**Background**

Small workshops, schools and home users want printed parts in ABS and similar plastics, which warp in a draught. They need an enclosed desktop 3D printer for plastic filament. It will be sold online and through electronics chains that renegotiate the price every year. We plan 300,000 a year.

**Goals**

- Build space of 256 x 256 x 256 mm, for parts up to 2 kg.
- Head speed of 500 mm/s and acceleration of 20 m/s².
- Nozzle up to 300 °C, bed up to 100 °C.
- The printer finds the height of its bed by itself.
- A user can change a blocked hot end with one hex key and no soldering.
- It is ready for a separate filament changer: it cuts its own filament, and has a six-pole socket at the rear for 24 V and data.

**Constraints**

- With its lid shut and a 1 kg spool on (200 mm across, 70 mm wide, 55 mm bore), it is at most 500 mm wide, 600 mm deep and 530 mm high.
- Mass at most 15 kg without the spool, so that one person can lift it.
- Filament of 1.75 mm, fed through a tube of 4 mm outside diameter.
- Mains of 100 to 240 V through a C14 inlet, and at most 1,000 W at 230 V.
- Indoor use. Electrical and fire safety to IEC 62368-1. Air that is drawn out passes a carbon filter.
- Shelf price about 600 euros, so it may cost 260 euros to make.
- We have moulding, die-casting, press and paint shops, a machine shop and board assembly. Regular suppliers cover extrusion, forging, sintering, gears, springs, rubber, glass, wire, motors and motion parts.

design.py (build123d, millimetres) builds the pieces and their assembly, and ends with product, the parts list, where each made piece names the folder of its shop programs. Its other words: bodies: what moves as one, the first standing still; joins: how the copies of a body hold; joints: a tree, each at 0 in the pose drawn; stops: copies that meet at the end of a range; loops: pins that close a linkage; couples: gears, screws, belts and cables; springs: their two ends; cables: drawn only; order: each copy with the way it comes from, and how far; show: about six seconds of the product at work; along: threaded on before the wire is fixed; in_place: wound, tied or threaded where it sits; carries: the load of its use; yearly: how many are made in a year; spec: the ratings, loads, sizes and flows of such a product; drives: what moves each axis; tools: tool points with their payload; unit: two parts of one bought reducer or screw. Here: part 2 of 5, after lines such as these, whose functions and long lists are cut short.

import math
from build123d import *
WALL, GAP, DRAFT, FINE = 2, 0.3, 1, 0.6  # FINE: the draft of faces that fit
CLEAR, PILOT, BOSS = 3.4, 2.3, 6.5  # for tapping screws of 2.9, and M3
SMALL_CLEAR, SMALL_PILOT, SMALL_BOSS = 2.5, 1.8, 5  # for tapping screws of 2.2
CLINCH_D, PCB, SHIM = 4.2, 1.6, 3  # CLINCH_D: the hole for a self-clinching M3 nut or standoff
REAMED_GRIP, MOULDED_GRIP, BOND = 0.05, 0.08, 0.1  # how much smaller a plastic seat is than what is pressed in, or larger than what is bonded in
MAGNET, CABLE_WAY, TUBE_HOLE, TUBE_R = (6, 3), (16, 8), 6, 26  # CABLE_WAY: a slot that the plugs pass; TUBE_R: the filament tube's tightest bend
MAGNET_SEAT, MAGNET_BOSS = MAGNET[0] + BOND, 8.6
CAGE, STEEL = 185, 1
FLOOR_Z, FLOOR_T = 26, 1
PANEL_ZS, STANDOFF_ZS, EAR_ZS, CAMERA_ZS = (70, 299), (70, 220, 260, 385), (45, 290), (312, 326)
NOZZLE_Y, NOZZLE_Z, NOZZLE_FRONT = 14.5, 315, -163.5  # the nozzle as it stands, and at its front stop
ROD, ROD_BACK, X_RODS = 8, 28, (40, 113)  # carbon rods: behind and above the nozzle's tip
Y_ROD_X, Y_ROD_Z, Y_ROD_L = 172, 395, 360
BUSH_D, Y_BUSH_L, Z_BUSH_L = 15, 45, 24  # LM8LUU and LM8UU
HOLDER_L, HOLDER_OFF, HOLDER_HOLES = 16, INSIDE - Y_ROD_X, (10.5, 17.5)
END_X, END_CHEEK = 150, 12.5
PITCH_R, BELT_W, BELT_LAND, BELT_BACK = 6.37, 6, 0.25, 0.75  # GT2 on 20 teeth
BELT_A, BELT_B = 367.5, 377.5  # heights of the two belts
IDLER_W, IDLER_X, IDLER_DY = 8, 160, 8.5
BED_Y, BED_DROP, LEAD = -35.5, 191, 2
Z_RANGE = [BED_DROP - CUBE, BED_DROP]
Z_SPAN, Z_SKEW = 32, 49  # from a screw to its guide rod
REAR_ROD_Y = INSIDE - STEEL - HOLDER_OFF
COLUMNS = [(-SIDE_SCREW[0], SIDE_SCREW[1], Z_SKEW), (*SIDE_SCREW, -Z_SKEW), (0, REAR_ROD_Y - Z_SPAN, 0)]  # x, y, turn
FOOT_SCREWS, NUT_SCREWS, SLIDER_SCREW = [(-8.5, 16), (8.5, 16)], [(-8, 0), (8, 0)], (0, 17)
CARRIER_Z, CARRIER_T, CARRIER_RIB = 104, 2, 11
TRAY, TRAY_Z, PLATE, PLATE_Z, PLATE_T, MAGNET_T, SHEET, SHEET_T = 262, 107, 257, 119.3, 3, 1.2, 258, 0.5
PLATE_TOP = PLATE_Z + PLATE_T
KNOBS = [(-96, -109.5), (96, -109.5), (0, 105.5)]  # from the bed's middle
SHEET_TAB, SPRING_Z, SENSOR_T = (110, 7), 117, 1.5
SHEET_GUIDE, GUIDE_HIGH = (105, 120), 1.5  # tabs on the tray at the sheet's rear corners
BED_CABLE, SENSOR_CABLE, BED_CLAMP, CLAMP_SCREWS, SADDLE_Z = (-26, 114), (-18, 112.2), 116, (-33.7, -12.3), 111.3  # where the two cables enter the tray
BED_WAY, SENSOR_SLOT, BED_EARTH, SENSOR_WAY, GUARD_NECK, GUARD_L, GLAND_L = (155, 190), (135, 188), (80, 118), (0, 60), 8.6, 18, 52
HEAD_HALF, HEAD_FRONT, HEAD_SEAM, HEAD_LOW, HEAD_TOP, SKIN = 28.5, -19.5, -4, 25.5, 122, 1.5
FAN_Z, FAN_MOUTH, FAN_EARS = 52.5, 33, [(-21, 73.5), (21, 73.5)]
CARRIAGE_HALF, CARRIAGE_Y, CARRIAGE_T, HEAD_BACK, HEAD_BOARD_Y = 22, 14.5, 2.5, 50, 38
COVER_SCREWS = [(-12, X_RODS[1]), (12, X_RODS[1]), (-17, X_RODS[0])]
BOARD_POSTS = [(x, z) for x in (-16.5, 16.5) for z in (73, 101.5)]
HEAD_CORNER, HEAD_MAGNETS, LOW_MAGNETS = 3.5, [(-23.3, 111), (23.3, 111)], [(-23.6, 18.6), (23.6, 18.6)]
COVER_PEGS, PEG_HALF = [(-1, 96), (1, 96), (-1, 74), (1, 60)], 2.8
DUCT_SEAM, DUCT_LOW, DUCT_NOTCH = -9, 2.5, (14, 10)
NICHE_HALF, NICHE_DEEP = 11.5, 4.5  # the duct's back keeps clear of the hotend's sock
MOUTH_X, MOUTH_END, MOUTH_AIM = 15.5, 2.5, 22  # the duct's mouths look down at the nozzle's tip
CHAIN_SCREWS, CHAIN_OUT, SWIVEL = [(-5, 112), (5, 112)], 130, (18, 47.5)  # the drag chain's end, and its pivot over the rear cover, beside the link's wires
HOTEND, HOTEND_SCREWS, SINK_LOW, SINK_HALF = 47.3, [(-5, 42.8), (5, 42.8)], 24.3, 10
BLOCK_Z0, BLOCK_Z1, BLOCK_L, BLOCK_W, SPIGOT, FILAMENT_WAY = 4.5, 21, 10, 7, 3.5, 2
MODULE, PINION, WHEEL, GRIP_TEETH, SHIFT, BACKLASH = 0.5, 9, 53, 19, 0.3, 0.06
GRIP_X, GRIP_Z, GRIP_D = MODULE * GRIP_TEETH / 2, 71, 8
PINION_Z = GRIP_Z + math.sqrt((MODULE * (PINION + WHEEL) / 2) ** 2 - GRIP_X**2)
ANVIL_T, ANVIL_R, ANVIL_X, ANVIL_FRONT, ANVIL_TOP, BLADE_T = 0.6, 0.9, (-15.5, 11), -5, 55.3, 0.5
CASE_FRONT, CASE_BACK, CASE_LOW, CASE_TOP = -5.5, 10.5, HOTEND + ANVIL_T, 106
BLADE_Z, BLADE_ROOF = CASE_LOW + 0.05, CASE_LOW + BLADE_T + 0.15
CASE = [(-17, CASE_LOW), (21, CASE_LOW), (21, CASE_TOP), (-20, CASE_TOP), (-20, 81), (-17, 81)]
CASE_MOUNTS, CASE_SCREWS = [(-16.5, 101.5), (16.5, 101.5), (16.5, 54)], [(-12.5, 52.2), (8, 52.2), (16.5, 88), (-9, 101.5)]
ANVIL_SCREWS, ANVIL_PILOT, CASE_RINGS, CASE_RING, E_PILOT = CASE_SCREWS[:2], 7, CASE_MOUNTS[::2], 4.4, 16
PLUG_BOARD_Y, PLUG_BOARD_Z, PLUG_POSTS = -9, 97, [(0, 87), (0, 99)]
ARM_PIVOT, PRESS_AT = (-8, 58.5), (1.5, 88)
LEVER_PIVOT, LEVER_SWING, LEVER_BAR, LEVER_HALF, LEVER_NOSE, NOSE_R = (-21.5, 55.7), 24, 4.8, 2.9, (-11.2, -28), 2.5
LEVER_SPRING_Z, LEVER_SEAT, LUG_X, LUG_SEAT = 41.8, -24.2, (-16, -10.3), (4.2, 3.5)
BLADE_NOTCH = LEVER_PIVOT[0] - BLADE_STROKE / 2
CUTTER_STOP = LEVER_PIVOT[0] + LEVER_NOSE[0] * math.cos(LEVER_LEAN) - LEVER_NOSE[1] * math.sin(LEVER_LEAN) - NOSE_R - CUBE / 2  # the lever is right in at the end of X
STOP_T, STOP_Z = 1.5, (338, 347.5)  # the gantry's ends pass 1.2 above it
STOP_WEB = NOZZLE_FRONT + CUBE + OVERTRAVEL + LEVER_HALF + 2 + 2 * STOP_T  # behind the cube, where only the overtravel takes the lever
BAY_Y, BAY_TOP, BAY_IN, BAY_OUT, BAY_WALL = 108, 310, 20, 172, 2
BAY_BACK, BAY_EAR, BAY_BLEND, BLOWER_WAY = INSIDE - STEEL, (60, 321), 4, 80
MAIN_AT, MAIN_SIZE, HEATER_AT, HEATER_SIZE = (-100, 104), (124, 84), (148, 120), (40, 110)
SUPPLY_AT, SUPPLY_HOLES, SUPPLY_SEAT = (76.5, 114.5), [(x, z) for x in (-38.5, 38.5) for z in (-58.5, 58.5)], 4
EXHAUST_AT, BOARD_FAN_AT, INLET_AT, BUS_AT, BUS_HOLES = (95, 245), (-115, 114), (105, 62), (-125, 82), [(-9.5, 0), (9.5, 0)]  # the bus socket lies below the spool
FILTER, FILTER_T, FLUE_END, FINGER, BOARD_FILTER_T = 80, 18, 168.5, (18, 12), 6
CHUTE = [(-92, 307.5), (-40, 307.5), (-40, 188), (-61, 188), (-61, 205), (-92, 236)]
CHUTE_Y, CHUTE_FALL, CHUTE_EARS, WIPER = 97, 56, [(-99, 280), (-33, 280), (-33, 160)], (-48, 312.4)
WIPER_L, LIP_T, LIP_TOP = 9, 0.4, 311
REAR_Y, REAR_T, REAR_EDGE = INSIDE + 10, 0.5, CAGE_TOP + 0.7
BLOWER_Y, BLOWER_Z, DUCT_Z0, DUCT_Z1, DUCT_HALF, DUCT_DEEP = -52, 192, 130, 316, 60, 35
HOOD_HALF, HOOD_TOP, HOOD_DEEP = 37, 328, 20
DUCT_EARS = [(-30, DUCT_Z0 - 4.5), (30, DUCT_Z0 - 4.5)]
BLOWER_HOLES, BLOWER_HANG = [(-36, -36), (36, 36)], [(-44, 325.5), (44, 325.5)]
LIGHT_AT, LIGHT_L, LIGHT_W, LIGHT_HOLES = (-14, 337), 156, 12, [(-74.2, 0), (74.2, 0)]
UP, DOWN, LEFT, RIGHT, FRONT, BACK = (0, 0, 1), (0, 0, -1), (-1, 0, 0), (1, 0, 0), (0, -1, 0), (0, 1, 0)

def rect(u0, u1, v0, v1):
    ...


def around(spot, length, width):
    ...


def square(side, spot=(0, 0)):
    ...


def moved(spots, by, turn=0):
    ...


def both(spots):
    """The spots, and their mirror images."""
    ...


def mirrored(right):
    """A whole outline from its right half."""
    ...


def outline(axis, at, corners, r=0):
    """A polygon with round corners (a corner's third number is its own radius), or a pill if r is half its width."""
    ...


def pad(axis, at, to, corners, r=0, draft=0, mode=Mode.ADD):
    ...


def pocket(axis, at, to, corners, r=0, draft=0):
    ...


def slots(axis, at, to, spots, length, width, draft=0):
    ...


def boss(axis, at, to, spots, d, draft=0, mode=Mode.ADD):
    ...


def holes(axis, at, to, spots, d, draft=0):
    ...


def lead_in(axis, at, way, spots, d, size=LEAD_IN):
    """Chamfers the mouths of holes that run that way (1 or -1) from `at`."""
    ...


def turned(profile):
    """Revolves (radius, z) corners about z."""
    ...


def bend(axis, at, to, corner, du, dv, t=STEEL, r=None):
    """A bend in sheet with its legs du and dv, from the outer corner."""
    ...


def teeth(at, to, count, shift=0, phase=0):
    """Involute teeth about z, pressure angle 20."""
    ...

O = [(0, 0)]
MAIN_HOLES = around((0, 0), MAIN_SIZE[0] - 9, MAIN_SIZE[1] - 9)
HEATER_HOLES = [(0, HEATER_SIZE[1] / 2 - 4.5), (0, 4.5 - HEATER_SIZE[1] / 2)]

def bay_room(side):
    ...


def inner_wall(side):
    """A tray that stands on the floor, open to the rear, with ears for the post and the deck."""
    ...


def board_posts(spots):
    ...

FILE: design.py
def make_left_inner_wall():
    (x0, _), (x1, _), (_, low), (x2, _), (_, knee), (_, elbow) = CHUTE
    with BuildPart() as wall:
        add(inner_wall(-1))
        pocket("y", BAY_Y, BAY_Y + 20, [(x0 - 1.5, BAY_TOP + 5), (x1 + 1.5, BAY_TOP + 5), (x1 + 1.5, low - 9), (x2 - 1.5, low - 9), (x2 - 1.5, knee - 9), (x0 - 1.5, elbow - 9)], 1, DRAFT)
        loft([outline("y", y, rect(WIPER[0] - w, WIPER[0] + w, low_z, top))[0] for y, w, low_z, top in
              ((BAY_Y, 2.2, WIPER[1] - 2.2, WIPER[1] + 2), (BAY_BACK - 1, 2.9, BAY_TOP - 0.6, WIPER[1] + 2.7))], ruled=True)  # reaches over the chute, and carries the wiper
        add(bay_room(-1), mode=Mode.SUBTRACT)
        board_posts(moved(MAIN_HOLES, MAIN_AT))
        holes("y", BAY_Y, BAY_Y + 8, [WIPER], SMALL_PILOT)
    return wall.part


FINGERS = moved(both([(FILTER / 2, 0)]), EXHAUST_AT)


def flue_room():
    """Open to the chamber; the carbon filter is squeezed into its mouth, against four ribs, and is gripped through two finger notches."""
    with BuildPart() as room:
        pad("y", BAY_Y, FLUE_END - BAY_WALL, square(FILTER - 0.4, EXHAUST_AT), 1.5, DRAFT)
        boss("y", BAY_Y, BAY_Y + FINGER[1], FINGERS, FINGER[0], DRAFT)
        for turn in range(0, 360, 90):
            pocket("y", FLUE_END - BAY_WALL, BAY_Y + FILTER_T, moved(rect(FILTER / 2 - 4, FILTER / 2 + 1, 2.9, 5.1), EXHAUST_AT, turn), draft=FINE)
    return room.part


def make_right_inner_wall():
    back = BAY_Y + BAY_WALL
    with BuildPart() as wall:
        add(inner_wall(1))
        board_posts(moved(HEATER_HOLES, HEATER_AT))
        boss("y", back, BAY_Y + SUPPLY_SEAT, moved(SUPPLY_HOLES, SUPPLY_AT), 9)
        holes("y", BAY_Y, BAY_Y + SUPPLY_SEAT, moved(SUPPLY_HOLES, SUPPLY_AT), CLEAR)
        holes("y", BAY_Y, back, [BED_WAY], 12.2)  # for an M12 cable gland
        slots("y", BAY_Y, back, [SENSOR_SLOT], *CABLE_WAY[::-1])
        boss("y", back, back + FINGER[1], FINGERS, FINGER[0] + 2 * BAY_WALL, DRAFT)
        pad("y", back, FLUE_END, square(FILTER - 0.5 + 2 * BAY_WALL, EXHAUST_AT), 3.5, DRAFT)  # the flue, from the filter to the exhaust fan
        add(flue_room(), mode=Mode.SUBTRACT)
        slots("y", FLUE_END - BAY_WALL, FLUE_END, [(EXHAUST_AT[0], EXHAUST_AT[1] + 8 * k) for k in range(-4, 5)], 68, 5.5)
    return wall.part


def chute_section(y, skin, top):
    part = (y - CHUTE_Y) / (REAR_Y - CHUTE_Y)
    wide, fall = 1.7 * part - skin, CHUTE_FALL * part - 1.4 * skin
    return outline("y", y, [(x + (wide if x == CHUTE[1][0] else -wide), z + top if k < 2 else z - fall) for k, (x, z) in enumerate(CHUTE)])[0]


def chute_room():
    with BuildPart() as room:
        loft([chute_section(CHUTE_Y + 1.8, 1.8, 2), chute_section(REAR_Y, 1.8, 8)], ruled=True)
        rim = CHUTE[0][1] - 1.4
        pad("x", CHUTE[0][0] + 1.9, CHUTE[1][0] - 1.9, [(CHUTE_Y + 0.3, rim), (CHUTE_Y + 2, rim - 5), (CHUTE_Y + 2, rim)])  # no ledge behind the lip
    return room.part


def make_chute():
    """Purged plastic falls in at the top and slides out through the rear panel."""
    with BuildPart() as chute:
        loft([chute_section(CHUTE_Y, 0, -1.5), chute_section(REAR_Y, 0, 0)], ruled=True)
        add(chute_room(), mode=Mode.SUBTRACT)
        for x, z in CHUTE_EARS:
            pad("y", REAR_Y, REAR_Y - 3, rect(*sorted((x, x + math.copysign(6, -66 - x))), z - 3, z + 3))
        boss("y", REAR_Y, REAR_Y - 8, CHUTE_EARS, BOSS, DRAFT)
        holes("y", REAR_Y, REAR_Y - 8, CHUTE_EARS, PILOT)
    return chute.part


def make_chute_lip():
    """Thin steel that hot purge doesn't stick to, as near the bed as it can stand. Its right end passes under the wiper."""
    (left, _), (right, _), step, low = *CHUTE[:2], WIPER[0] - 5, WIPER[1] - 4
    with BuildPart() as lip:
        pad("y", CHUTE_Y - LIP_T, CHUTE_Y, [(left, LIP_TOP - 15), (right, LIP_TOP - 15), (right, low), (step, low), (step, LIP_TOP), (left, LIP_TOP)], 1)
    return lip.part


def make_blower_plate():
    with BuildPart() as plate:
        right = [(DUCT_HALF, DUCT_Z0 - 10), (DUCT_HALF, DUCT_Z1), (50, DUCT_Z1 + 4), (50, BLOWER_HANG[0][1] + 5)]
        pad("z", -1, 0, mirrored(right), r=3)
        holes("z", -1, 0, DUCT_EARS + BLOWER_HANG + moved(BLOWER_HOLES, (0, BLOWER_Z)), CLEAR)
    return plate.part


def blower_room():
    with BuildPart() as room:
        pad("z", 0, DUCT_DEEP - 2, rect(2 - DUCT_HALF, DUCT_HALF - 2, DUCT_Z0 + 2, DUCT_Z1 - 2), 6, DRAFT)
        pad("z", 0, HOOD_DEEP - 2, rect(2 - HOOD_HALF, HOOD_HALF - 2, DUCT_Z1 - 8, HOOD_TOP - 2), 1, DRAFT)
        pad("z", 0, 4, around((DUCT_HALF, DUCT_Z0 + 30), 6, 4), draft=3)  # for the blower's lead
    return room.part


def make_blower_duct():
    """z = 0 lies on its plate; the slot in its hood blows over the layer that is being laid."""
    with BuildPart() as duct:
        pad("z", 0, DUCT_DEEP, rect(-DUCT_HALF, DUCT_HALF, DUCT_Z0, DUCT_Z1), 8, DRAFT)
        fillet(duct.edges().group_by(Axis.Z)[-1], 3)
        pad("z", 0, HOOD_DEEP, rect(-HOOD_HALF, HOOD_HALF, DUCT_Z1 - 6, HOOD_TOP), 3, DRAFT)
        add(blower_room(), mode=Mode.SUBTRACT)
        for x, y in DUCT_EARS:
            pad("z", 0, 3, around((x, y + math.copysign(2.5, BLOWER_Z - y)), 6, 5))
        for x, y in BLOWER_HANG:
            pad("z", 0, 2.5, rect(x - 5, x + 5, DUCT_Z1 - 1, y + 4.5), 2)
        holes("z", 0, 2.5, BLOWER_HANG, CLEAR)
        boss("z", 0, 8, DUCT_EARS, BOSS, DRAFT)
        holes("z", 0, 8, DUCT_EARS, PILOT)
        holes("z", DUCT_DEEP - 2, DUCT_DEEP, [(0, BLOWER_Z)], 66)
        pad("z", DUCT_DEEP - 2, DUCT_DEEP, around((0, BLOWER_Z), 70, 3))
        pad("z", DUCT_DEEP - 2, DUCT_DEEP, around((0, BLOWER_Z), 3, 70))
        slots("z", HOOD_DEEP - 2, HOOD_DEEP, [(0, NOZZLE_Z + 6)], 66, 8)
    return duct.part


def make_light_cover():
    with BuildPart() as cover:
        pad("z", 0, LIGHT_W, around((0, 0), LIGHT_L, LIGHT_W), 1.5, DRAFT)
        fillet(cover.edges().group_by(Axis.Z)[-1], 1.2)
        pocket("z", 0, LIGHT_W - 1.5, around((0, 0), LIGHT_L - 3, LIGHT_W - 3), 0.5, DRAFT)
        boss("z", LIGHT_W - 1.5, 0, LIGHT_HOLES, 5.6, DRAFT)
        holes("z", 0, LIGHT_W - 1.5, LIGHT_HOLES, PILOT + 0.1, FINE)
        for x in (-66, 66):
            pad("z", LIGHT_W - 1.5, 5, around((x, 0), 1.4, LIGHT_W - 2.5), draft=DRAFT)
    return cover.part


SPOOL_HOLES, SPOOL_FOOT = [(0, z - STANDOFF_ZS[1] - 8) for z in STANDOFF_ZS[1:3]], 4


def make_spool_holder():
    """An arm for the 55 bore of a spool; y = 0 lies on the rear panel."""
    with BuildPart() as arm:
        pad("z", 0, 20, rect(-16, 16, 0, 88), 1, DRAFT)
        fillet(arm.edges().filter_by(Axis.Y).group_by(Axis.Z)[-1], 10)
        with BuildPart(mode=Mode.SUBTRACT) as room:
            pad("z", 0, 17, rect(-13, 13, 3.5, 84.5), 0, DRAFT)
            fillet(room.edges().filter_by(Axis.Y).group_by(Axis.Z)[-1], 7)
        pad("z", 0, 26, rect(-8, 8, 84.5, 88), draft=DRAFT)
        for _, z in SPOOL_HOLES:
            pad("z", 0, z + math.copysign(6, z), rect(-12, 12, 0, SPOOL_FOOT), draft=FINE)
        holes("y", 0, SPOOL_FOOT, SPOOL_HOLES, CLEAR)
    return arm.part


# ================================================================ guides and the bed
ROD_SEAT, BUSH_SEAT, PIN_SEAT, X_BUSH_SEAT = ROD - REAMED_GRIP, BUSH_D + BOND, 2.97, 12 + BOND


def rod_holder_block():
    """The rod runs along z; x = HOLDER_OFF lies on the chassis."""
    screws = [(h, 0) for h in HOLDER_HOLES]
    with BuildPart() as holder:
        pad("x", HOLDER_OFF, -7, around((0, 0), 14.4, HOLDER_L), 0, FINE)
        fillet(holder.edges().filter_by(Axis.Z).group_by(Axis.X)[0], 6)
        pad("x", HOLDER_OFF, HOLDER_OFF - 3, rect(0, HOLDER_HOLES[1] + 4, -6, 6), 3)
        boss("x", HOLDER_OFF - 3, HOLDER_OFF - 9, screws[1:], BOSS - 0.5, DRAFT)
        pad("x", HOLDER_OFF - 3, HOLDER_OFF - 9, rect(4, HOLDER_HOLES[0] + 3, -3, 3), 2.9, DRAFT)
        pocket("x", HOLDER_OFF, 6.5, around((0, 0), 9, HOLDER_L - 5), 1, DRAFT)
        holes("x", HOLDER_OFF - 9, HOLDER_OFF, screws, PILOT + 0.1, FINE)
    return holder.part


def make_rod_holder():
    with BuildPart() as holder:
        add(rod_holder_block())
        holes("z", -HOLDER_L / 2, HOLDER_L / 2, O, ROD_SEAT)
        for side in (-1, 1):
            lead_in("z", side * HOLDER_L / 2, -side, O, ROD_SEAT)
    return holder.part


FOOT_TALL = CARRIER_Z + Z_RANGE[0] - FLOOR_Z  # the bed carrier stops on it


def screw_foot_moulding():
    with BuildPart() as foot:
        pad("z", 0, 2.5, [(-10, 0), (10, 0), (12.5, 18, 4), (6, Z_SPAN), (-6, Z_SPAN), (-12.5, 18, 4)])
        boss("z", 0, 6.5, O, 21.5, DRAFT)
        boss("z", 0, FOOT_TALL, [(0, Z_SPAN)], 14, DRAFT)
        boss("z", 2.5, 6.8, FOOT_SCREWS, BOSS, DRAFT)
        holes("z", 0, 5, O, 16 - MOULDED_GRIP)
        lead_in("z", 0, 1, O, 16 - MOULDED_GRIP)
        holes("z", 5, 6.5, O, 12)
        holes("z", 0, FOOT_TALL, [(0, Z_SPAN)], ROD_SEAT)
        holes("z", 0, 6.8, FOOT_SCREWS, PILOT)
    return foot.part


def make_screw_foot():
    """Holds a lead screw's 625 bearing down on the floor, and the guide rod's end."""
    with BuildPart() as foot:
        add(screw_foot_moulding())
        lead_in("z", FOOT_TALL, -1, [(0, Z_SPAN)], ROD_SEAT)
    return foot.part


def slider_moulding():
    rod = [(0, Z_SPAN)]
    with BuildPart() as slider:
        pad("z", 0, 2.5, [(-11, 0), (11, 0), (9.5, Z_SPAN), (-9.5, Z_SPAN)])
        boss("z", 0, 10, O, 15.5, DRAFT)
        boss("z", 0, 10, NUT_SCREWS + [SLIDER_SCREW], BOSS, DRAFT)
        boss("z", 0, Z_BUSH_L, rod, 20.4, FINE)
        pad("z", 2.5, 9, rect(-1, 1, 6, Z_SPAN - 8), draft=DRAFT)
        holes("z", 0, 10, O, 10.8, FINE)
        holes("z", 0, Z_BUSH_L, rod, BUSH_SEAT)
        holes("z", 10, 0, NUT_SCREWS + [SLIDER_SCREW], PILOT + 0.1, FINE)
    return slider.part


def make_slider():
    with BuildPart() as slider:
        add(slider_moulding())
        lead_in("z", Z_BUSH_L, -1, [(0, Z_SPAN)], BUSH_SEAT)
    return slider.part


def make_bed_carrier():
    """Ribs folded down along both legs carry the rear knob's load to the nuts."""
    knee, neck = (130, -116), (14, BAY_Y)
    right = [(160, -159.5), (184, -136), (184, -122), (177, -116), knee, neck, (14, REAR_ROD_Y + 10)]
    with BuildPart() as rib:
        bend("y", 5, math.dist(knee, neck) - 4, (2 * CARRIER_T, CARRIER_T), -8, -CARRIER_RIB, CARRIER_T)
    leg = Location((*knee, 0), (0, 0, math.degrees(math.atan2(knee[0] - neck[0], neck[1] - knee[1])))) * rib.part
    with BuildPart() as carrier:
        pad("z", 0, CARRIER_T, mirrored(right), r=4)
        add(leg)
        mirror(leg, Plane.YZ)
        pocket("z", 0, CARRIER_T, [(-100, -130), (100, -130), (0, 62)], r=4)
        bend("x", -80, 80, (-124, CARRIER_T), -8, -CARRIER_RIB, CARRIER_T)
        holes("z", 0, CARRIER_T, moved(KNOBS, (0, BED_Y)), 4.5)
        for column in COLUMNS:
            holes("z", 0, CARRIER_T, [column[:2]], 10.8)
            pocket("z", 0, CARRIER_T, moved(around((0, 0), 16 + CLEAR, CLEAR), column, column[2]), 1.2)
            holes("z", 0, CARRIER_T, moved([SLIDER_SCREW], column, column[2]), CLEAR)
            holes("z", 0, CARRIER_T, moved([(0, Z_SPAN)], column, column[2]), 10)
    return carrier.part


def tray_room():
    with BuildPart() as room:
        pad("z", PLATE_TOP, TRAY_Z + WALL, square(TRAY - 2 * WALL), 7, DRAFT)
        for (y, z), width in ((BED_CABLE, GUARD_NECK), (SENSOR_CABLE, 2.6)):
            pad("x", TRAY / 2 - WALL - 1, TRAY / 2 + 1, [(y - width / 2 - 0.1, PLATE_TOP), (y - width / 2, z - width / 2, width / 2 - 0.1),
                                                         (y + width / 2, z - width / 2, width / 2 - 0.1), (y + width / 2 + 0.1, PLATE_TOP)])
    return room.part


def make_bed_tray():
    floor = TRAY_Z + WALL
    with BuildPart() as tray:
        pad("z", PLATE_TOP, TRAY_Z, square(TRAY), 9, DRAFT)
        add(tray_room(), mode=Mode.SUBTRACT)
        for at in (-70, 0, 70):
            pad("z", floor, floor + 3, around((at + 25, 0), 1.2, TRAY - 3))
            pad("z", floor, floor + 3, around((0, at), TRAY - 3, 1.2))
        boss("z", floor, PLATE_Z, KNOBS, 17, DRAFT)
        holes("z", TRAY_Z, SPRING_Z, KNOBS, 12.8, DRAFT)
        holes("z", SPRING_Z, PLATE_Z, KNOBS, 4.5)
        holes("z", TRAY_Z, floor, [SENSOR_WAY], 5)  # for the force sensors' leads
        pad("z", floor, SADDLE_Z, rect(BED_CLAMP - 0.8, BED_CLAMP + 0.8, CLAMP_SCREWS[0] + 4, CLAMP_SCREWS[1] - 4))  # the cord clamp presses on this rib
        holes("z", TRAY_Z, floor, [(BED_CLAMP, y) for y in CLAMP_SCREWS], CLEAR)
        inner, top = SHEET / 2 + 0.2, PLATE_TOP + MAGNET_T + SHEET_T
        guide = [(inner, PLATE_TOP), (TRAY / 2, PLATE_TOP), (TRAY / 2 - 0.1, top + GUIDE_HIGH), (inner + 1.1, top + GUIDE_HIGH), (inner + 0.03, top)]
        for side in (-1, 1):
            pad("x", *(side * x for x in SHEET_GUIDE), guide)
            pad("y", *SHEET_GUIDE, [(side * x, z) for x, z in guide])
    return tray.part


def clamp_room():
    (a, b), floor, over = CLAMP_SCREWS, TRAY_Z + WALL, SADDLE_Z + 0.1
    arch = lambda y, z, r: [(y - r - 0.1, over), (y - r, z + r - 0.3, r - 0.2), (y + r, z + r - 0.3, r - 0.2), (y + r + 0.1, over)]
    with BuildPart() as room:
        pad("x", BED_CLAMP - 6, BED_CLAMP + 6, [(a + 3.2, floor), (a + 3.3, over), *arch(*BED_CABLE, 3), *arch(*SENSOR_CABLE, 1), (b - 3.3, over), (b - 3.2, floor)])
    return room.part


def make_cord_clamp():
    """Screwed down in the tray, it grips the sheaths of the heater's cable and the sensors'."""
    (a, b), floor = CLAMP_SCREWS, TRAY_Z + WALL
    with BuildPart() as clamp:
        pad("z", floor, PLATE_Z - 1, rect(BED_CLAMP - 3, BED_CLAMP + 3, a - 3, b + 3), 3, DRAFT)
        add(clamp_room(), mode=Mode.SUBTRACT)
        holes("z", floor, PLATE_Z - 1, [(BED_CLAMP, y) for y in CLAMP_SCREWS], PILOT + 0.1, FINE)
    return clamp.part


def make_bed_plate():
    with BuildPart() as plate:
        pad("z", 0, PLATE_T, square(PLATE), 7)
        holes("z", 0, PLATE_T, KNOBS, 4)
        holes("z", 0, PLATE_T, [BED_EARTH], 3)
    return plate.part


def make_build_sheet():
    """The fingers lift it off the magnet by the tab at its front."""
    half, (tab, out) = SHEET / 2, SHEET_TAB
    right = [(tab - out, -half - out), (tab, -half), (half, -half), (half, half)]
    with BuildPart() as sheet:
        pad("z", 0, SHEET_T, mirrored(right), 7)
    return sheet.part


def make_knob():
    with BuildPart() as knob:
        boss("z", -3, -9, O, 20, DRAFT)
        holes("z", -9, -3, [moved([(11.6, 0)], (0, 0), 36 * k)[0] for k in range(10)], 5, DRAFT)
        holes("z", -9, -5, O, 14.5, DRAFT)
        boss("z", -3, -SENSOR_T, O, 11, DRAFT)
        boss("z", -5, -8, O, 9, DRAFT)
        holes("z", 0, -9, O, 5)
    return knob.part


# ================================================================ gantry and carriage
IDLER_PINS, END_LOW = [(IDLER_X, -IDLER_DY), (IDLER_X, IDLER_DY)], BELT_A - IDLER_W / 2 - 3.1


def gantry_end_moulding():
    """The right one, about the plane of the carbon rods; the left one is the same, turned about z."""
    low, high = (NOZZLE_Z + z for z in X_RODS)
    slot0, slot1, web = BELT_A - IDLER_W / 2 - 0.1, BELT_B + IDLER_W / 2 + 0.1, Y_ROD_X - 2
    with BuildPart() as end:
        for side in (-1, 1):
            pad("y", 0, side * END_CHEEK, [(END_X, END_LOW), (web + 3, END_LOW), (web + 3, slot1 + 4), (END_X, slot1 + 4),
                                           (END_X, slot1), (web, slot1), (web, slot0), (END_X, slot0)], draft=FINE)
            pad("y", 0, side * 6.5, rect(END_X, web + 3, low - 6.3, slot0 - 1), draft=FINE)
            pad("y", 0, side * 6.5, [(END_X, slot1 + 2), (END_X + 3, slot1 + 2), (END_X + 3, high - 6.3), (165, high - 6.3), (165, Y_ROD_Z + 6),
                                     (168, Y_ROD_Z + 6), (168, high + 6.3), (END_X, high + 6.3)], draft=FINE)
            pad("y", 0, side * 1.5, rect(END_X + 1, 167, slot1 + 2, high - 5))
            boss("y", 0, side * Y_BUSH_L / 2, [(Y_ROD_X, Y_ROD_Z)], 20.4, DRAFT)
        holes("y", -Y_BUSH_L / 2, Y_BUSH_L / 2, [(Y_ROD_X, Y_ROD_Z)], BUSH_SEAT)
        holes("x", END_X - 1, web + 4, [(0, low), (0, high)], ROD + 0.1)
        lead_in("x", END_X, 1, [(0, low), (0, high)], ROD + 0.1)
    return end.part


def make_gantry_end():
    with BuildPart() as end:
        add(gantry_end_moulding())
        holes("z", BELT_A - 8, BELT_B + 9, IDLER_PINS, PIN_SEAT)
        lead_in("z", END_LOW - 1, 1, IDLER_PINS, PIN_SEAT, 1.4)
        for side in (-1, 1):
            lead_in("y", side * Y_BUSH_L / 2, -side, [(Y_ROD_X, Y_ROD_Z)], BUSH_SEAT)
    return end.part


BELT_OFF, BELT_CRIMP, CRIMP_L = IDLER_DY - PITCH_R, (2.4, 6.6), 6.5
BELT_ENDS = [(side, ROD_BACK + side * way * BELT_OFF, z - NOZZLE_Z) for side in (-1, 1) for way, z in ((-1, BELT_A), (1, BELT_B))]
PINION_MOTOR_SCREWS = both([(13, PINION_Z)])


def make_carriage():
    back = CARRIAGE_Y + CARRIAGE_T
    with BuildPart() as carriage:
        pad("y", CARRIAGE_Y, back, rect(-CARRIAGE_HALF, CARRIAGE_HALF, X_RODS[0] - 8.5, X_RODS[1] + 8.5))
        for z in X_RODS:
            with BuildPart() as barrel:
                pad("y", back, ROD_BACK + 8.3, around((0, z), 2 * CARRIAGE_HALF, 17), draft=FINE)
                fillet(barrel.edges().filter_by(Axis.X).group_by(Axis.Y)[-1], 7.5)
            with BuildPart(mode=Mode.SUBTRACT):
                pad("y", CARRIAGE_Y, ROD_BACK - 6.5, around((0, z), 2 * CARRIAGE_HALF - 4, 13.6), 1, DRAFT)
                holes("x", -CARRIAGE_HALF, CARRIAGE_HALF, [(ROD_BACK, z)], 15.6)
        boss("y", CARRIAGE_Y, ROD_BACK - 6.6, COVER_SCREWS[:2], SMALL_BOSS - 0.6)
        pad("y", CARRIAGE_Y, ROD_BACK - 6.6, around(COVER_SCREWS[2], 7, SMALL_BOSS - 0.6), 1)
        for side in (-1, 1):
            pad("y", back, 35, rect(*sorted((side * 19, side * CARRIAGE_HALF)), X_RODS[0] + 6, 68), draft=FINE)
        for side, y, z in BELT_ENDS:
            floor, rib = y - BELT_CRIMP[0] / 2, around((side * (CARRIAGE_HALF - CRIMP_L - 1 + MOULDED_GRIP / 2), z), 2, 3.5)
            pocket("y", 35, floor, around((side * 20.5, z), 5, BELT_CRIMP[1] + 0.2 * (35 - y) / 10), draft=FINE)  # the belt's end is pushed in from behind
            pad("y", floor, back, rib, draft=-FINE)
            pad("y", floor, floor + BELT_CRIMP[0], rib)  # and its head is pinched between this rib and the wall
        boss("y", back, HEAD_BOARD_Y, BOARD_POSTS, SMALL_BOSS + 0.2, FINE)
        for x, z in BOARD_POSTS[1::2]:
            pad("y", back, 33, rect(x - 2, x + 2, z + 1, z + 6), draft=FINE)
        pad("y", back, 22, moved(rect(-2.2, 4, -2.2, 2.2), CASE_MOUNTS[2]), 1, DRAFT)
        holes("y", HEAD_BOARD_Y, HEAD_BOARD_Y - 7, BOARD_POSTS, SMALL_PILOT)
        holes("y", CARRIAGE_Y, 20.5, CASE_MOUNTS + COVER_SCREWS, SMALL_PILOT)
        holes("y", CARRIAGE_Y, back, [(0, PINION_Z)], E_PILOT + 0.1)  # centres both the motor and the extruder
        with Locations(*[Plane((x, CARRIAGE_Y, z), z_dir=FRONT) for x, z in PINION_MOTOR_SCREWS]):
            CounterSinkHole(1.6, 3.4, CARRIAGE_T, 90)
        holes("x", -CARRIAGE_HALF, CARRIAGE_HALF, [(ROD_BACK, z) for z in X_RODS], X_BUSH_SEAT)
        for side in (-1, 1):
            lead_in("x", side * CARRIAGE_HALF, -side, [(ROD_BACK, z) for z in X_RODS], X_BUSH_SEAT)
    return carriage.part


# ================================================================ head covers
def head_face(inset):
    half = HEAD_HALF - inset
    return [(-half, HEAD_LOW - 3 * inset), (half, HEAD_LOW - 3 * inset), (half, HEAD_TOP - inset, 6 - inset), (-half, HEAD_TOP - inset, 6 - inset)]


def front_room():
    with BuildPart() as room:
        pad("y", HEAD_SEAM, HEAD_FRONT + SKIN, head_face(SKIN), draft=FINE)
        fillet([e for e in room.edges().group_by(Axis.Y)[0] if e.center().Z > HEAD_LOW + 1], HEAD_CORNER - SKIN)
    return room.part


def make_front_cover():
    inner = HEAD_FRONT + SKIN
    with BuildPart() as cover:
        pad("y", HEAD_SEAM, HEAD_FRONT, head_face(0), draft=FINE)
        fillet([e for e in cover.edges().group_by(Axis.Y)[0] if e.center().Z > HEAD_LOW + 1], HEAD_CORNER)
        add(front_room(), mode=Mode.SUBTRACT)
        boss("y", inner, inner + 8, FAN_EARS, SMALL_BOSS, DRAFT)
        holes("y", inner + 8, inner, FAN_EARS, SMALL_PILOT)
        boss("y", inner, HEAD_SEAM, HEAD_MAGNETS, MAGNET_BOSS, FINE)
        holes("y", HEAD_SEAM, HEAD_SEAM - MAGNET[1], HEAD_MAGNETS, MAGNET_SEAT)
        holes("y", HEAD_SEAM - MAGNET[1], inner + 1, HEAD_MAGNETS, 5, DRAFT)
        for side, z in COVER_PEGS:  # ribs that run on past the seam, and locate it in the middle cover
            rib, wall = HEAD_HALF - SKIN - 1.4, HEAD_HALF - SKIN
            pad("y", inner, HEAD_SEAM, rect(*sorted((side * rib, side * (wall + 0.5))), z - PEG_HALF - 0.2, z + PEG_HALF + 0.2), draft=FINE)
            pad("y", HEAD_SEAM, HEAD_SEAM + 2.5, rect(*sorted((side * (rib + 0.2), side * (wall - 0.15))), z - PEG_HALF, z + PEG_HALF), draft=2)
        holes("y", HEAD_FRONT, inner, [(0, FAN_Z)], FAN_MOUTH, 10)
    return cover.part


DUCT_SIDE, DUCT_TONGUE = HEAD_HALF - 0.2, (25.4, HEAD_HALF - SKIN - 0.12, 33)


def duct_face(inset, *top):
    (half, high), low = DUCT_NOTCH, DUCT_LOW + inset
    return mirrored([(half + inset, high + inset), (half + inset, low), (22 - inset / 2, low), (DUCT_SIDE - inset, high + inset / 2), *top])


def duct_form(inset, *top):
    """From the seam forward, with the round corners of the front cover."""
    half, front = DUCT_SIDE - inset, HEAD_FRONT + inset
    with BuildPart() as form:
        pad("y", DUCT_SEAM, front, duct_face(inset, *top), draft=FINE)
        pad("z", 0, HEAD_TOP, mirrored([(half - 0.15, front, HEAD_CORNER - inset), (half + 0.15, DUCT_SEAM + 1)]), mode=Mode.INTERSECT)
    return form.part


def duct_room():
    inner, _, top = DUCT_TONGUE
    return duct_form(SKIN, (DUCT_SIDE - SKIN, HEAD_LOW - 4), (inner, HEAD_LOW - 2), (inner, top + 2))


def niche(skin):
    """The hollow in the duct's back, ahead of the sock and open below; with a skin, what stands into the duct."""
    back, half = DUCT_SEAM + SKIN, NICHE_HALF + skin
    with BuildPart() as form:
        pad("y", back, back - NICHE_DEEP - skin, rect(-half, half, DUCT_LOW, HEAD_LOW - SKIN + skin), 1.5 + skin, 3)
        fillet(form.edges().group_by(Axis.Y)[0], 0.8 + skin)
    return form.part


def make_part_duct():
    """Leads the blower's air down to the two arms of its back. Two tongues are bonded into the front cover."""
    inner, outer, top = DUCT_TONGUE
    with BuildPart() as duct:
        add(duct_form(0, (DUCT_SIDE, HEAD_LOW)))
        for side in (-1, 1):
            pad("y", DUCT_SEAM, HEAD_FRONT + HEAD_CORNER, rect(*sorted((side * (inner - 1), side * outer)), HEAD_LOW - 1, top), draft=FINE)
        add(duct_room(), mode=Mode.SUBTRACT)
        add(niche(SKIN + BOND), mode=Mode.SUBTRACT)
    return duct.part


def duct_arm(inset):
    """The right arm, or its hollow: open toward the nozzle, with a round end that turns the air."""
    x0, x1, rise = MOUTH_X + (0 if inset else 0.1), 25 - inset, math.tan(math.radians(MOUTH_AIM))
    low, high, top = 3 + 1.05 * inset, 10.4 - 1.05 * inset, 13 - inset
    with BuildPart() as arm:
        pad("y", DUCT_SEAM, MOUTH_END + 1.2 - inset, [(x0, low), (x1, low + (x1 - x0) * rise), (x1, top), (x0 + (top - high) / rise, top), (x0, high)], draft=FINE)
        fillet(arm.edges().group_by(Axis.Y)[-1].sort_by(Axis.X)[-1], 3 - inset)
    return arm.part


def both_arms(inset):
    return [duct_arm(inset), mirror(duct_arm(inset), Plane.YZ, mode=Mode.PRIVATE)]


def make_duct_back():
    """Closes the duct; its arms blow at the tip from both sides, and two magnets hold the cover's lower end."""
    back = DUCT_SEAM + SKIN
    with BuildPart() as plate:
        pad("y", DUCT_SEAM, back, duct_face(0, (DUCT_SIDE, HEAD_LOW)))
        add(niche(SKIN))
        add(niche(0), mode=Mode.SUBTRACT)
        pocket("y", DUCT_SEAM - NICHE_DEEP, back, rect(-DUCT_NOTCH[0], DUCT_NOTCH[0], 0, DUCT_NOTCH[1]))
        add(both_arms(0))
        add(both_arms(1.2), mode=Mode.SUBTRACT)
        for x, y, z, length, width in ((0, DUCT_SEAM - NICHE_DEEP, DUCT_NOTCH[1] + SKIN + 0.75, 20, 1.2), *((side * (DUCT_SIDE - SKIN - 0.75), DUCT_SEAM, 17, 1.2, 7) for side in (-1, 1))):
            pad("y", y, y - 1.2, around((x, z), length, width), draft=3)  # ribs that locate it
        boss("y", back, HEAD_SEAM, LOW_MAGNETS, MAGNET_BOSS, DRAFT)
        holes("y", HEAD_SEAM, HEAD_SEAM - MAGNET[1], LOW_MAGNETS, MAGNET_SEAT)
    return plate.part


def middle_room():
    with BuildPart() as room:
        pad("y", HEAD_SEAM, CARRIAGE_Y - SKIN, head_face(SKIN), draft=FINE)
        fillet([e for e in room.edges().group_by(Axis.Y)[-1] if e.center().Z > HEAD_LOW + 1], 3)
        for k in range(7):
            pad("y", HEAD_SEAM, 9, around((HEAD_HALF, 29 + 3.6 * k), 5, 2), draft=DRAFT)  # the hotend fan draws through these
        pad("y", HEAD_SEAM, 6.5, rect(-HEAD_HALF - 1, 3 - HEAD_HALF, HEAD_LOW - 1, BLADE_ROOF + 2.5), draft=DRAFT)  # for the cutter lever
        pad("y", HEAD_SEAM, 9, around((2, HEAD_TOP), 19, 5), draft=DRAFT)  # for the filament tube and the leads
    return room.part

def make_middle_cover():
    inner = CARRIAGE_Y - SKIN
    with BuildPart() as cover:
        with BuildPart() as skin:
            pad("y", HEAD_SEAM, CARRIAGE_Y, head_face(0), draft=FINE)
            fillet([e for e in skin.edges().group_by(Axis.Y)[-1] if e.center().Z > HEAD_LOW + 1], 4.5)
        add(middle_room(), mode=Mode.SUBTRACT)
        boss("y", inner + 0.5, HEAD_SEAM, HEAD_MAGNETS, MAGNET_BOSS, FINE)
        for side, z in COVER_PEGS[:2]:  # the front cover's upper pegs stand between these ledges
            for way in (-1, 1):
                pad("y", inner + 0.5, HEAD_SEAM, around((side * (HEAD_HALF - SKIN - 0.5), z + way * (PEG_HALF + 0.75)), 2.2, 1.6), draft=FINE)
        add(skin.part, mode=Mode.INTERSECT)
        for x, z in LOW_MAGNETS:
            leg = [(16, HEAD_LOW + 1.5), (16, z + 2), (19, z - 4.6, 3), (28.2, z - 4.6, 4), (28.2, z + 4.2, 3), (23.5, HEAD_LOW - 1.3), (23.5, HEAD_LOW + 1.5)]
            pad("y", inner, CARRIAGE_Y, [(math.copysign(u, x), *rest) for u, *rest in leg])
        boss("y", inner, HEAD_SEAM, LOW_MAGNETS, MAGNET_BOSS, FINE)
        holes("y", HEAD_SEAM, HEAD_SEAM + MAGNET[1], HEAD_MAGNETS + LOW_MAGNETS, MAGNET_SEAT)
        holes("y", HEAD_SEAM + MAGNET[1], inner - 3, HEAD_MAGNETS, 5, DRAFT)
        holes("y", HEAD_SEAM + MAGNET[1], inner, LOW_MAGNETS, 5, DRAFT)
        pocket("y", CARRIAGE_Y, inner - 1, rect(-20.5, 21.5, HOTEND - 0.5, CASE_TOP + 0.5), 1)
        holes("y", inner, CARRIAGE_Y, COVER_SCREWS, SMALL_CLEAR)
    return cover.part


REAR_RIM, REAR_LOW, REAR_TOP, MOTOR_PLUG_Z = CARRIAGE_Y + CARRIAGE_T, 68.6, HEAD_TOP + 1.2, 91.5


def rear_room():
    """Open below, so that the belts' ends can be reached; the plugs stand out through the top and the left side."""
    with BuildPart() as room:
        pad("y", REAR_RIM, HEAD_BACK - SKIN, rect(SKIN - CARRIAGE_HALF, CARRIAGE_HALF - SKIN, REAR_LOW - 3, REAR_TOP - SKIN), 0.8, FINE)
        pad("y", REAR_RIM, 37, rect(-25, 25, X_RODS[1] - 9.2, REAR_TOP + 3.5), draft=DRAFT)
        pad("y", 36, 46, around((0, REAR_TOP), 36, 5), draft=DRAFT)
        pad("y", REAR_RIM, 46, around((-CARRIAGE_HALF, MOTOR_PLUG_Z), 6, 9), draft=DRAFT)
    return room.part


def make_rear_cover():
    board = HEAD_BOARD_Y + PCB
    with BuildPart() as cover:
        pad("y", REAR_RIM, HEAD_BACK, rect(-CARRIAGE_HALF, CARRIAGE_HALF, REAR_LOW, REAR_TOP), 2, FINE)
        add(rear_room(), mode=Mode.SUBTRACT)
        boss("y", HEAD_BACK - SKIN, board, BOARD_POSTS, 8, DRAFT)
        holes("y", HEAD_BACK, board + 2, BOARD_POSTS, 4.8, DRAFT)
        holes("y", board, board + 2, BOARD_POSTS, SMALL_CLEAR)
        slots("y", HEAD_BACK - SKIN, HEAD_BACK, [(0, z) for z in range(80, 102, 4)], 22, 2)
        boss("y", HEAD_BACK - SKIN, HEAD_BACK - 5.2, CHAIN_SCREWS, SMALL_BOSS, DRAFT)
        holes("y", HEAD_BACK - 5.2, HEAD_BACK, CHAIN_SCREWS, SMALL_PILOT)
    return cover.part


# ================================================================ extruder and cutter
GRIP = (GRIP_X, GRIP_Z)
FEED_WAY, CATCH_WAY, FUNNEL, SENSOR_AT = 2.2, 2.6, 3.4, (6, 92)  # above the wheels, below them, and the mouth under the tube
COLLET_D, ARM_PIN = 5.5, (-6, 16)  # the pin: where it starts, and its length
COLLET_SEAT = (COLLET_D - MOULDED_GRIP, 6)


def case_room():
    with BuildPart() as room:
        pad("y", CASE_BACK, CASE_FRONT + SKIN, [(x + math.copysign(SKIN, -x), max(z, BLADE_ROOF) + (SKIN if z < 90 else -SKIN)) for x, z in CASE], 0.8, FINE)
    return room.part


def feed_room():
    seat, floor = COLLET_SEAT[0] / 2, CASE_TOP - COLLET_SEAT[1]
    with BuildPart() as room:
        turned([(0, GRIP_Z), (FEED_WAY / 2, GRIP_Z), (FEED_WAY / 2, floor - 1.2), (FUNNEL / 2, floor), (seat, floor), (seat, CASE_TOP + 1), (0, CASE_TOP + 1)])
    return room.part


def extruder_moulding():
    floor = CASE_FRONT + SKIN
    with BuildPart() as body:
        pad("y", CASE_BACK, CASE_FRONT, CASE, 1, FINE)
        add(case_room(), mode=Mode.SUBTRACT)
        pad("y", CASE_BACK, 4, rect(-9, 9, 39.2, CASE_LOW + 1), 1, FINE)  # the hotend is screwed to this tab
        pocket("y", CASE_BACK, 6, rect(-1.3, 1.3, 41, HOTEND), 0.8, FINE)
        pad("y", CASE_BACK, 6, rect(LUG_X[0], -8, 39.2, CASE_LOW + 1), 1, FINE)
        pad("y", CASE_BACK, -3.2, rect(*LUG_X, LEVER_SPRING_Z - 3.4, LEVER_SPRING_Z + 3.4), 1, FINE)  # seats the cutter's spring
        pocket("y", CASE_BACK, 4, around((sum(LUG_X) / 2, LEVER_SPRING_Z), 2.4, 3.4), 0.8, FINE)
        pad("y", CASE_BACK, LEVER_HALF + 0.15, rect(LEVER_PIVOT[0] - 4, -16, LEVER_PIVOT[1] - 4, LEVER_PIVOT[1] + 4), 1.5, FINE)
        holes("y", LEVER_HALF, CASE_BACK, HOTEND_SCREWS + [LEVER_PIVOT], 4)  # for M3 heat-set inserts
        pocket("y", CASE_FRONT, 2.7, rect(-18, 3, HOTEND, BLADE_ROOF + 0.1), draft=FINE)  # the blade's slot; the anvil closes it
        pocket("y", CASE_FRONT, 5.7, rect(-18, -14.5, HOTEND, BLADE_ROOF + 0.13), draft=FINE)
        for deep, top in ((0, ANVIL_TOP + 0.1), (ANVIL_R, CASE_LOW + ANVIL_R)):
            pocket("y", CASE_FRONT, ANVIL_FRONT + deep, rect(ANVIL_X[0] - 0.1, ANVIL_X[1] + 0.1, HOTEND, top))
        for z0, z1, half in ((BLADE_ROOF + 1, GRIP_Z - 5.7, 2.3), (GRIP_Z + 5.7, CASE_TOP - 1, 2.3), (98, CASE_TOP - 1, 4.2)):
            pad("y", floor, half, rect(-half, half, z0, z1), draft=FINE)  # filament guides
        pad("y", floor, PRESS_AT[0] + 3, rect(-19, -15.5, PRESS_AT[1] - 3, PRESS_AT[1] + 3), draft=FINE)
        boss("y", floor, CASE_BACK, CASE_MOUNTS + CASE_SCREWS, 6.4, FINE)
        pad("y", floor, CASE_BACK, rect(-16, CASE_SCREWS[0][0], BLADE_ROOF + 1, CASE_SCREWS[0][1]), draft=FINE)
        holes("y", CASE_BACK, CASE_FRONT, CASE_MOUNTS, SMALL_CLEAR + 0.3, FINE)
        holes("y", CASE_BACK, floor + 0.5, CASE_SCREWS, SMALL_PILOT + 0.05, FINE)
        holes("y", ANVIL_FRONT, ANVIL_FRONT + ANVIL_PILOT, ANVIL_SCREWS, SMALL_PILOT + 0.1)
        holes("y", CASE_BACK, CASE_BACK - 1.5, CASE_RINGS, CASE_RING + 0.1)
        boss("y", CASE_FRONT, PLUG_BOARD_Y, PLUG_POSTS, SMALL_BOSS, DRAFT)
        holes("y", PLUG_BOARD_Y, floor + 0.5, PLUG_POSTS, SMALL_PILOT)
        boss("y", CASE_FRONT, -7.2, [GRIP], 10.5)
        boss("y", floor, -3, [GRIP], 10.5)
        holes("y", -3, -6, [GRIP], 7 - MOULDED_GRIP)
        lead_in("y", -3, -1, [GRIP], 7 - MOULDED_GRIP, 0.3)
        holes("y", -6, -7.2, [GRIP], 5)
        boss("y", CASE_FRONT, -7.2, [ARM_PIVOT], 4.2)
        holes("y", ARM_PIN[0], floor, [ARM_PIVOT], 2.05)
        pocket("y", 2.3, -1.2, rect(0.5, 3, SENSOR_AT[1] - 1.5, SENSOR_AT[1] + 1.5), draft=FINE)  # the sensor's feeler reaches the filament here
        holes("y", CASE_FRONT, floor, [SENSOR_AT], 2.5)
        holes("z", HOTEND - 1, GRIP_Z, O, CATCH_WAY)
        add(feed_room(), mode=Mode.SUBTRACT)
    return body.part


def make_extruder_body():
    with BuildPart() as body:
        add(extruder_moulding())
        holes("x", -21, -15, [PRESS_AT], 3)
        holes("x", LUG_X[0], LUG_X[0] + LUG_SEAT[1], [(0, LEVER_SPRING_Z)], LUG_SEAT[0])
    return body.part


def make_extruder_back():
    with BuildPart() as back:
        pad("y", CASE_BACK, CARRIAGE_Y, CASE, 1, FINE)
        for corners in (rect(-14, -2, 63, 77), rect(-4, 12, 95.5, 103), rect(-17.5, -9.5, 84, 96.5), rect(11, 18.5, 60, 77), rect(-4, 9, 56.5, 62)):
            pocket("y", CARRIAGE_Y, CASE_BACK + 2, corners, 1.5)
        boss("y", CARRIAGE_Y, CARRIAGE_Y + 0.9, [(0, PINION_Z)], E_PILOT + 0.05, 2)  # stands in the motor's bore, and so sets the gears' mesh
        holes("y", CARRIAGE_Y, CARRIAGE_Y + 0.9, [(0, PINION_Z)], E_PILOT - 3.5)
        boss("y", CASE_BACK, CASE_BACK - 1.2, CASE_RINGS, CASE_RING, 2)  # these line the two bearings up
        lead_in("y", CASE_BACK, 1, [GRIP], 7 - MOULDED_GRIP, 0.3)
        holes("y", CASE_BACK, CASE_BACK + 3, [GRIP], 7 - MOULDED_GRIP)
        holes("y", CASE_BACK + 3, CARRIAGE_Y, [GRIP], 5)
        holes("y", CASE_BACK, CARRIAGE_Y, [(0, PINION_Z)], 7, DRAFT)
        boss("y", CASE_BACK, 6.3, [ARM_PIVOT], 4.6, DRAFT)
        holes("y", 6.3, sum(ARM_PIN) + 0.3, [ARM_PIVOT], 2.1)
        holes("y", CASE_BACK - 1.2, CARRIAGE_Y, CASE_MOUNTS + CASE_SCREWS, SMALL_CLEAR)
        holes("y", CARRIAGE_Y, CASE_BACK + 2, CASE_SCREWS, 4.6)
    return back.part


# The wheels are drawn about z, which lies along the head's y; z = 0 is the filament's plane.
GEAR_SEAT, GEAR_Z0, GEAR_Z1 = 4, 6.5, 10
JOURNAL, SHAFT_FRONT, SHAFT_BACK, GRIP_HALF, TEETH_END = 3, -6, CASE_BACK + 3, 1.5, 4.5
WHEEL_PIN, WHEEL_BORE, WHEEL_L = 3, 5, 7  # a needle cage K 3 x 5 x 7
WHEEL_FRONT = TEETH_END - WHEEL_L


def make_drive_shaft():
    """Knurled wheel, small gear and a knurled seat for the large gear, between two 683 bearings."""
    with BuildPart() as shaft:
        boss("z", SHAFT_FRONT, SHAFT_BACK, O, JOURNAL)
        chamfer(shaft.edges().filter_by(GeomType.CIRCLE), 0.3)
        boss("z", SHAFT_FRONT + 3, CASE_BACK, O, GEAR_SEAT)
        boss("z", -GRIP_HALF, GRIP_HALF, O, GRIP_D)
        teeth(GRIP_HALF, TEETH_END, GRIP_TEETH)
    return shaft.part


def make_idler_wheel():
    """Hardened; the needles run in its ground bore."""
    with BuildPart() as wheel:
        boss("z", WHEEL_FRONT, GRIP_HALF, O, GRIP_D)
        teeth(GRIP_HALF, TEETH_END, GRIP_TEETH)
        holes("z", WHEEL_FRONT, TEETH_END, O, WHEEL_BORE)
    return wheel.part


def make_large_gear():
    with BuildPart() as gear:
        teeth(GEAR_Z0, GEAR_Z1, WHEEL, -SHIFT)
        holes("z", GEAR_Z1, GEAR_Z0 + 2, O, 21.5)
        boss("z", GEAR_Z0 + 2, GEAR_Z1, O, 8)
        holes("z", GEAR_Z0, GEAR_Z1, O, GEAR_SEAT - 0.05)
    return gear.part


ARM_FRONT, ARM_BACK, ARM_FORK = -3.8, 6.2, rect(WHEEL_FRONT - 0.3, TEETH_END + 0.3, GRIP_Z - 5.8, GRIP_Z + 5.8)
ARM_HOLES = {2.05: ARM_PIVOT, WHEEL_PIN - 0.02: (-GRIP_X, GRIP_Z)}


def arm_casting():
    side = [(-11, 55.5), (-5, 55.5), (-5, 66), (-2, 69), (-2, 73), (-3.4, 75.5), (-3.4, 80), (-2.35, 82), (-2.35, 91),
            (-6.5, 91), (-6.5, 82), (-13, 78.5), (-13, 63)]
    with BuildPart() as arm:
        pad("y", PRESS_AT[0], ARM_FRONT, side, 0.8, DRAFT)
        pad("y", PRESS_AT[0], ARM_BACK, side, 0.8, DRAFT)
        pocket("x", 0, -10.4, ARM_FORK, 0.8, DRAFT)
        boss("x", -6, -10, [PRESS_AT], 3.2)  # the spring's seat; it stops on the spring's cap
    return arm.part


def make_idler_arm():
    with BuildPart() as arm:
        add(arm_casting())
        for d, spot in ARM_HOLES.items():
            holes("y", ARM_FRONT, ARM_BACK, [spot], d)
    return arm.part


SPRING_CAP = [(0, -2), (1.3, -2), (1.55, -1.5), (1.6, -0.2), (1.8, 0), (2.3, 0), (2.5, 0.3), (2.5, 0.7), (2.3, 1), (0, 1)]


def make_spring_cap():
    with BuildPart() as cap:
        turned(SPRING_CAP)
    return cap.part


def make_cutter_lever():
    """Drawn at rest, with its tail against the extruder."""
    bar, leaning = LEVER_BAR / 2, lambda corners: moved(corners, LEVER_PIVOT, -LEVER_SWING / 2)
    upper = [(-bar, -9.2), (-bar, -6), (-4, -3.5), (-4, 3), (-bar, 5.5), (-bar, 10.8), (bar, 10.8), (bar, 5), (3.7, 2.5), (3.7, -4.6), (bar, -6), (bar, -9.2)]
    lower = [(LEVER_SEAT, LEVER_SPRING_Z + 2.5), (LEVER_SEAT, LEVER_SPRING_Z - 2.5), *leaning(moved([(2.1, -1.3), (-2.2, 1.1)], LEVER_NOSE)), (-29.5, 44)]
    with BuildPart() as lever:
        for face in (-LEVER_HALF, LEVER_HALF):
            pad("y", 0, face, leaning(upper) + lower, 0.5)
            boss("y", 0, face, leaning([LEVER_NOSE]), 2 * NOSE_R)
            pocket("y", face, face / 3, [(-26.2, 43.2), (-26.2, 40.2), (-35, 32.4), (-36.8, 33.8), (-28.6, 42.6)], 0.5)
        boss("x", LEVER_SEAT, LEVER_SEAT + 2, [(0, LEVER_SPRING_Z)], 2.8)
        holes("y", -LEVER_HALF, LEVER_HALF, [LEVER_PIVOT], 4.1)
    return lever.part


def make_cutter_stop():
    """Welded to the left side beam, at the rear; the head drives the lever's nose against its face."""
    with BuildPart() as stop:
        bend("z", *STOP_Z, (-CAGE, STOP_WEB), 20, -16, STOP_T)
        bend("z", *STOP_Z, (CUTTER_STOP, STOP_WEB), -20, -(2 * LEVER_HALF + 2.5 + 2 * STOP_T), STOP_T)
    return stop.part


def make_anvil():
    """Carries the blade, with the hotend in or out; the filament is cut on the edge of its hole."""
    with BuildPart() as anvil:
        bend("x", *ANVIL_X, (ANVIL_FRONT - ANVIL_T, HOTEND), 9.2, ANVIL_TOP - HOTEND, ANVIL_T, ANVIL_R)
        holes("z", HOTEND, CASE_LOW, O, CATCH_WAY)
        holes("y", ANVIL_FRONT - ANVIL_T, ANVIL_FRONT, ANVIL_SCREWS, SMALL_CLEAR - 0.1)
    return anvil.part


BLADE_EDGE, BLADE_BEVEL = -1.5, 20


def blade_blank():
    """Slides between the anvil and the extruder's body; the lever stands in its notch."""
    front, back, hook, heel = ANVIL_FRONT + ANVIL_R, 2.6, BLADE_NOTCH - LEVER_BAR / 2 - 0.15, BLADE_NOTCH + LEVER_BAR / 2 + 0.15
    with BuildPart() as blade:
        pad("z", 0, BLADE_T, [(BLADE_EDGE, front, 0), (BLADE_EDGE, back, 0), (heel + 2.3, back), (heel + 2.3, 5.4), (hook - 2, 5.4), (hook - 2, -back), (hook, -back),
                              (hook, LEVER_HALF + 0.3), (heel, LEVER_HALF + 0.3), (heel, front)], r=0.3)
    return blade.part


def make_blade():
    with BuildPart() as blade:
        add(blade_blank())
        pocket("y", -6, 3, [(BLADE_EDGE, 0), (BLADE_EDGE, BLADE_T), (BLADE_EDGE - BLADE_T / math.tan(math.radians(BLADE_BEVEL)), BLADE_T)])
    return blade.part


# ================================================================ hotend
def heatsink_section():
    """Across y and z: a spine with two fins on each side, a foot with two screw ports, and a flat head."""
    def flank(side, tip):
        corners = [(tip, SINK_LOW), (tip, SINK_LOW + 4), (side * 3, SINK_LOW + 4)]
        for z in (30.6, 34.3):
            corners += [(side * 3, z), (tip if side < 0 else 9, z), (tip if side < 0 else 9, z + 1.3), (side * 3, z + 1.3)]
        return corners + [(side * 3, 38), (side * 4, 38), (side * 4, HOTEND)]
    return flank(1, 12.4) + flank(-1, -7.4)[::-1]


SINK_CLEAR, SINK_PILOT, SINK_MOUTH = 3.2, (1.9, 7), (3.2, HOTEND - 0.25)
THROAT_TOP, THERMISTOR, THERMISTOR_HOLE = 31, (3.4, 0), (1.5, 8)
HEATER_T, HEATER_RIM, HEATER_Z, LEAD_SLOT = 1.5, 1, BLOCK_Z0 + 3, 2  # the heater stands 0.5 proud of its rim, on heat-sink paste
BLOCK, HEATER_SEAT = rect(-BLOCK_L / 2, BLOCK_L / 2, -BLOCK_W / 2, BLOCK_W / 2 + HEATER_RIM), rect(-4, 4, HEATER_Z, BLOCK_Z1 - 1)
BRAZED_R, PRESSED_R, HOT_SEAT = SPIGOT / 2 - 0.025, SPIGOT / 2 + 0.015, 4  # both hot joints are brazed tight; only the throat's cold end is pressed
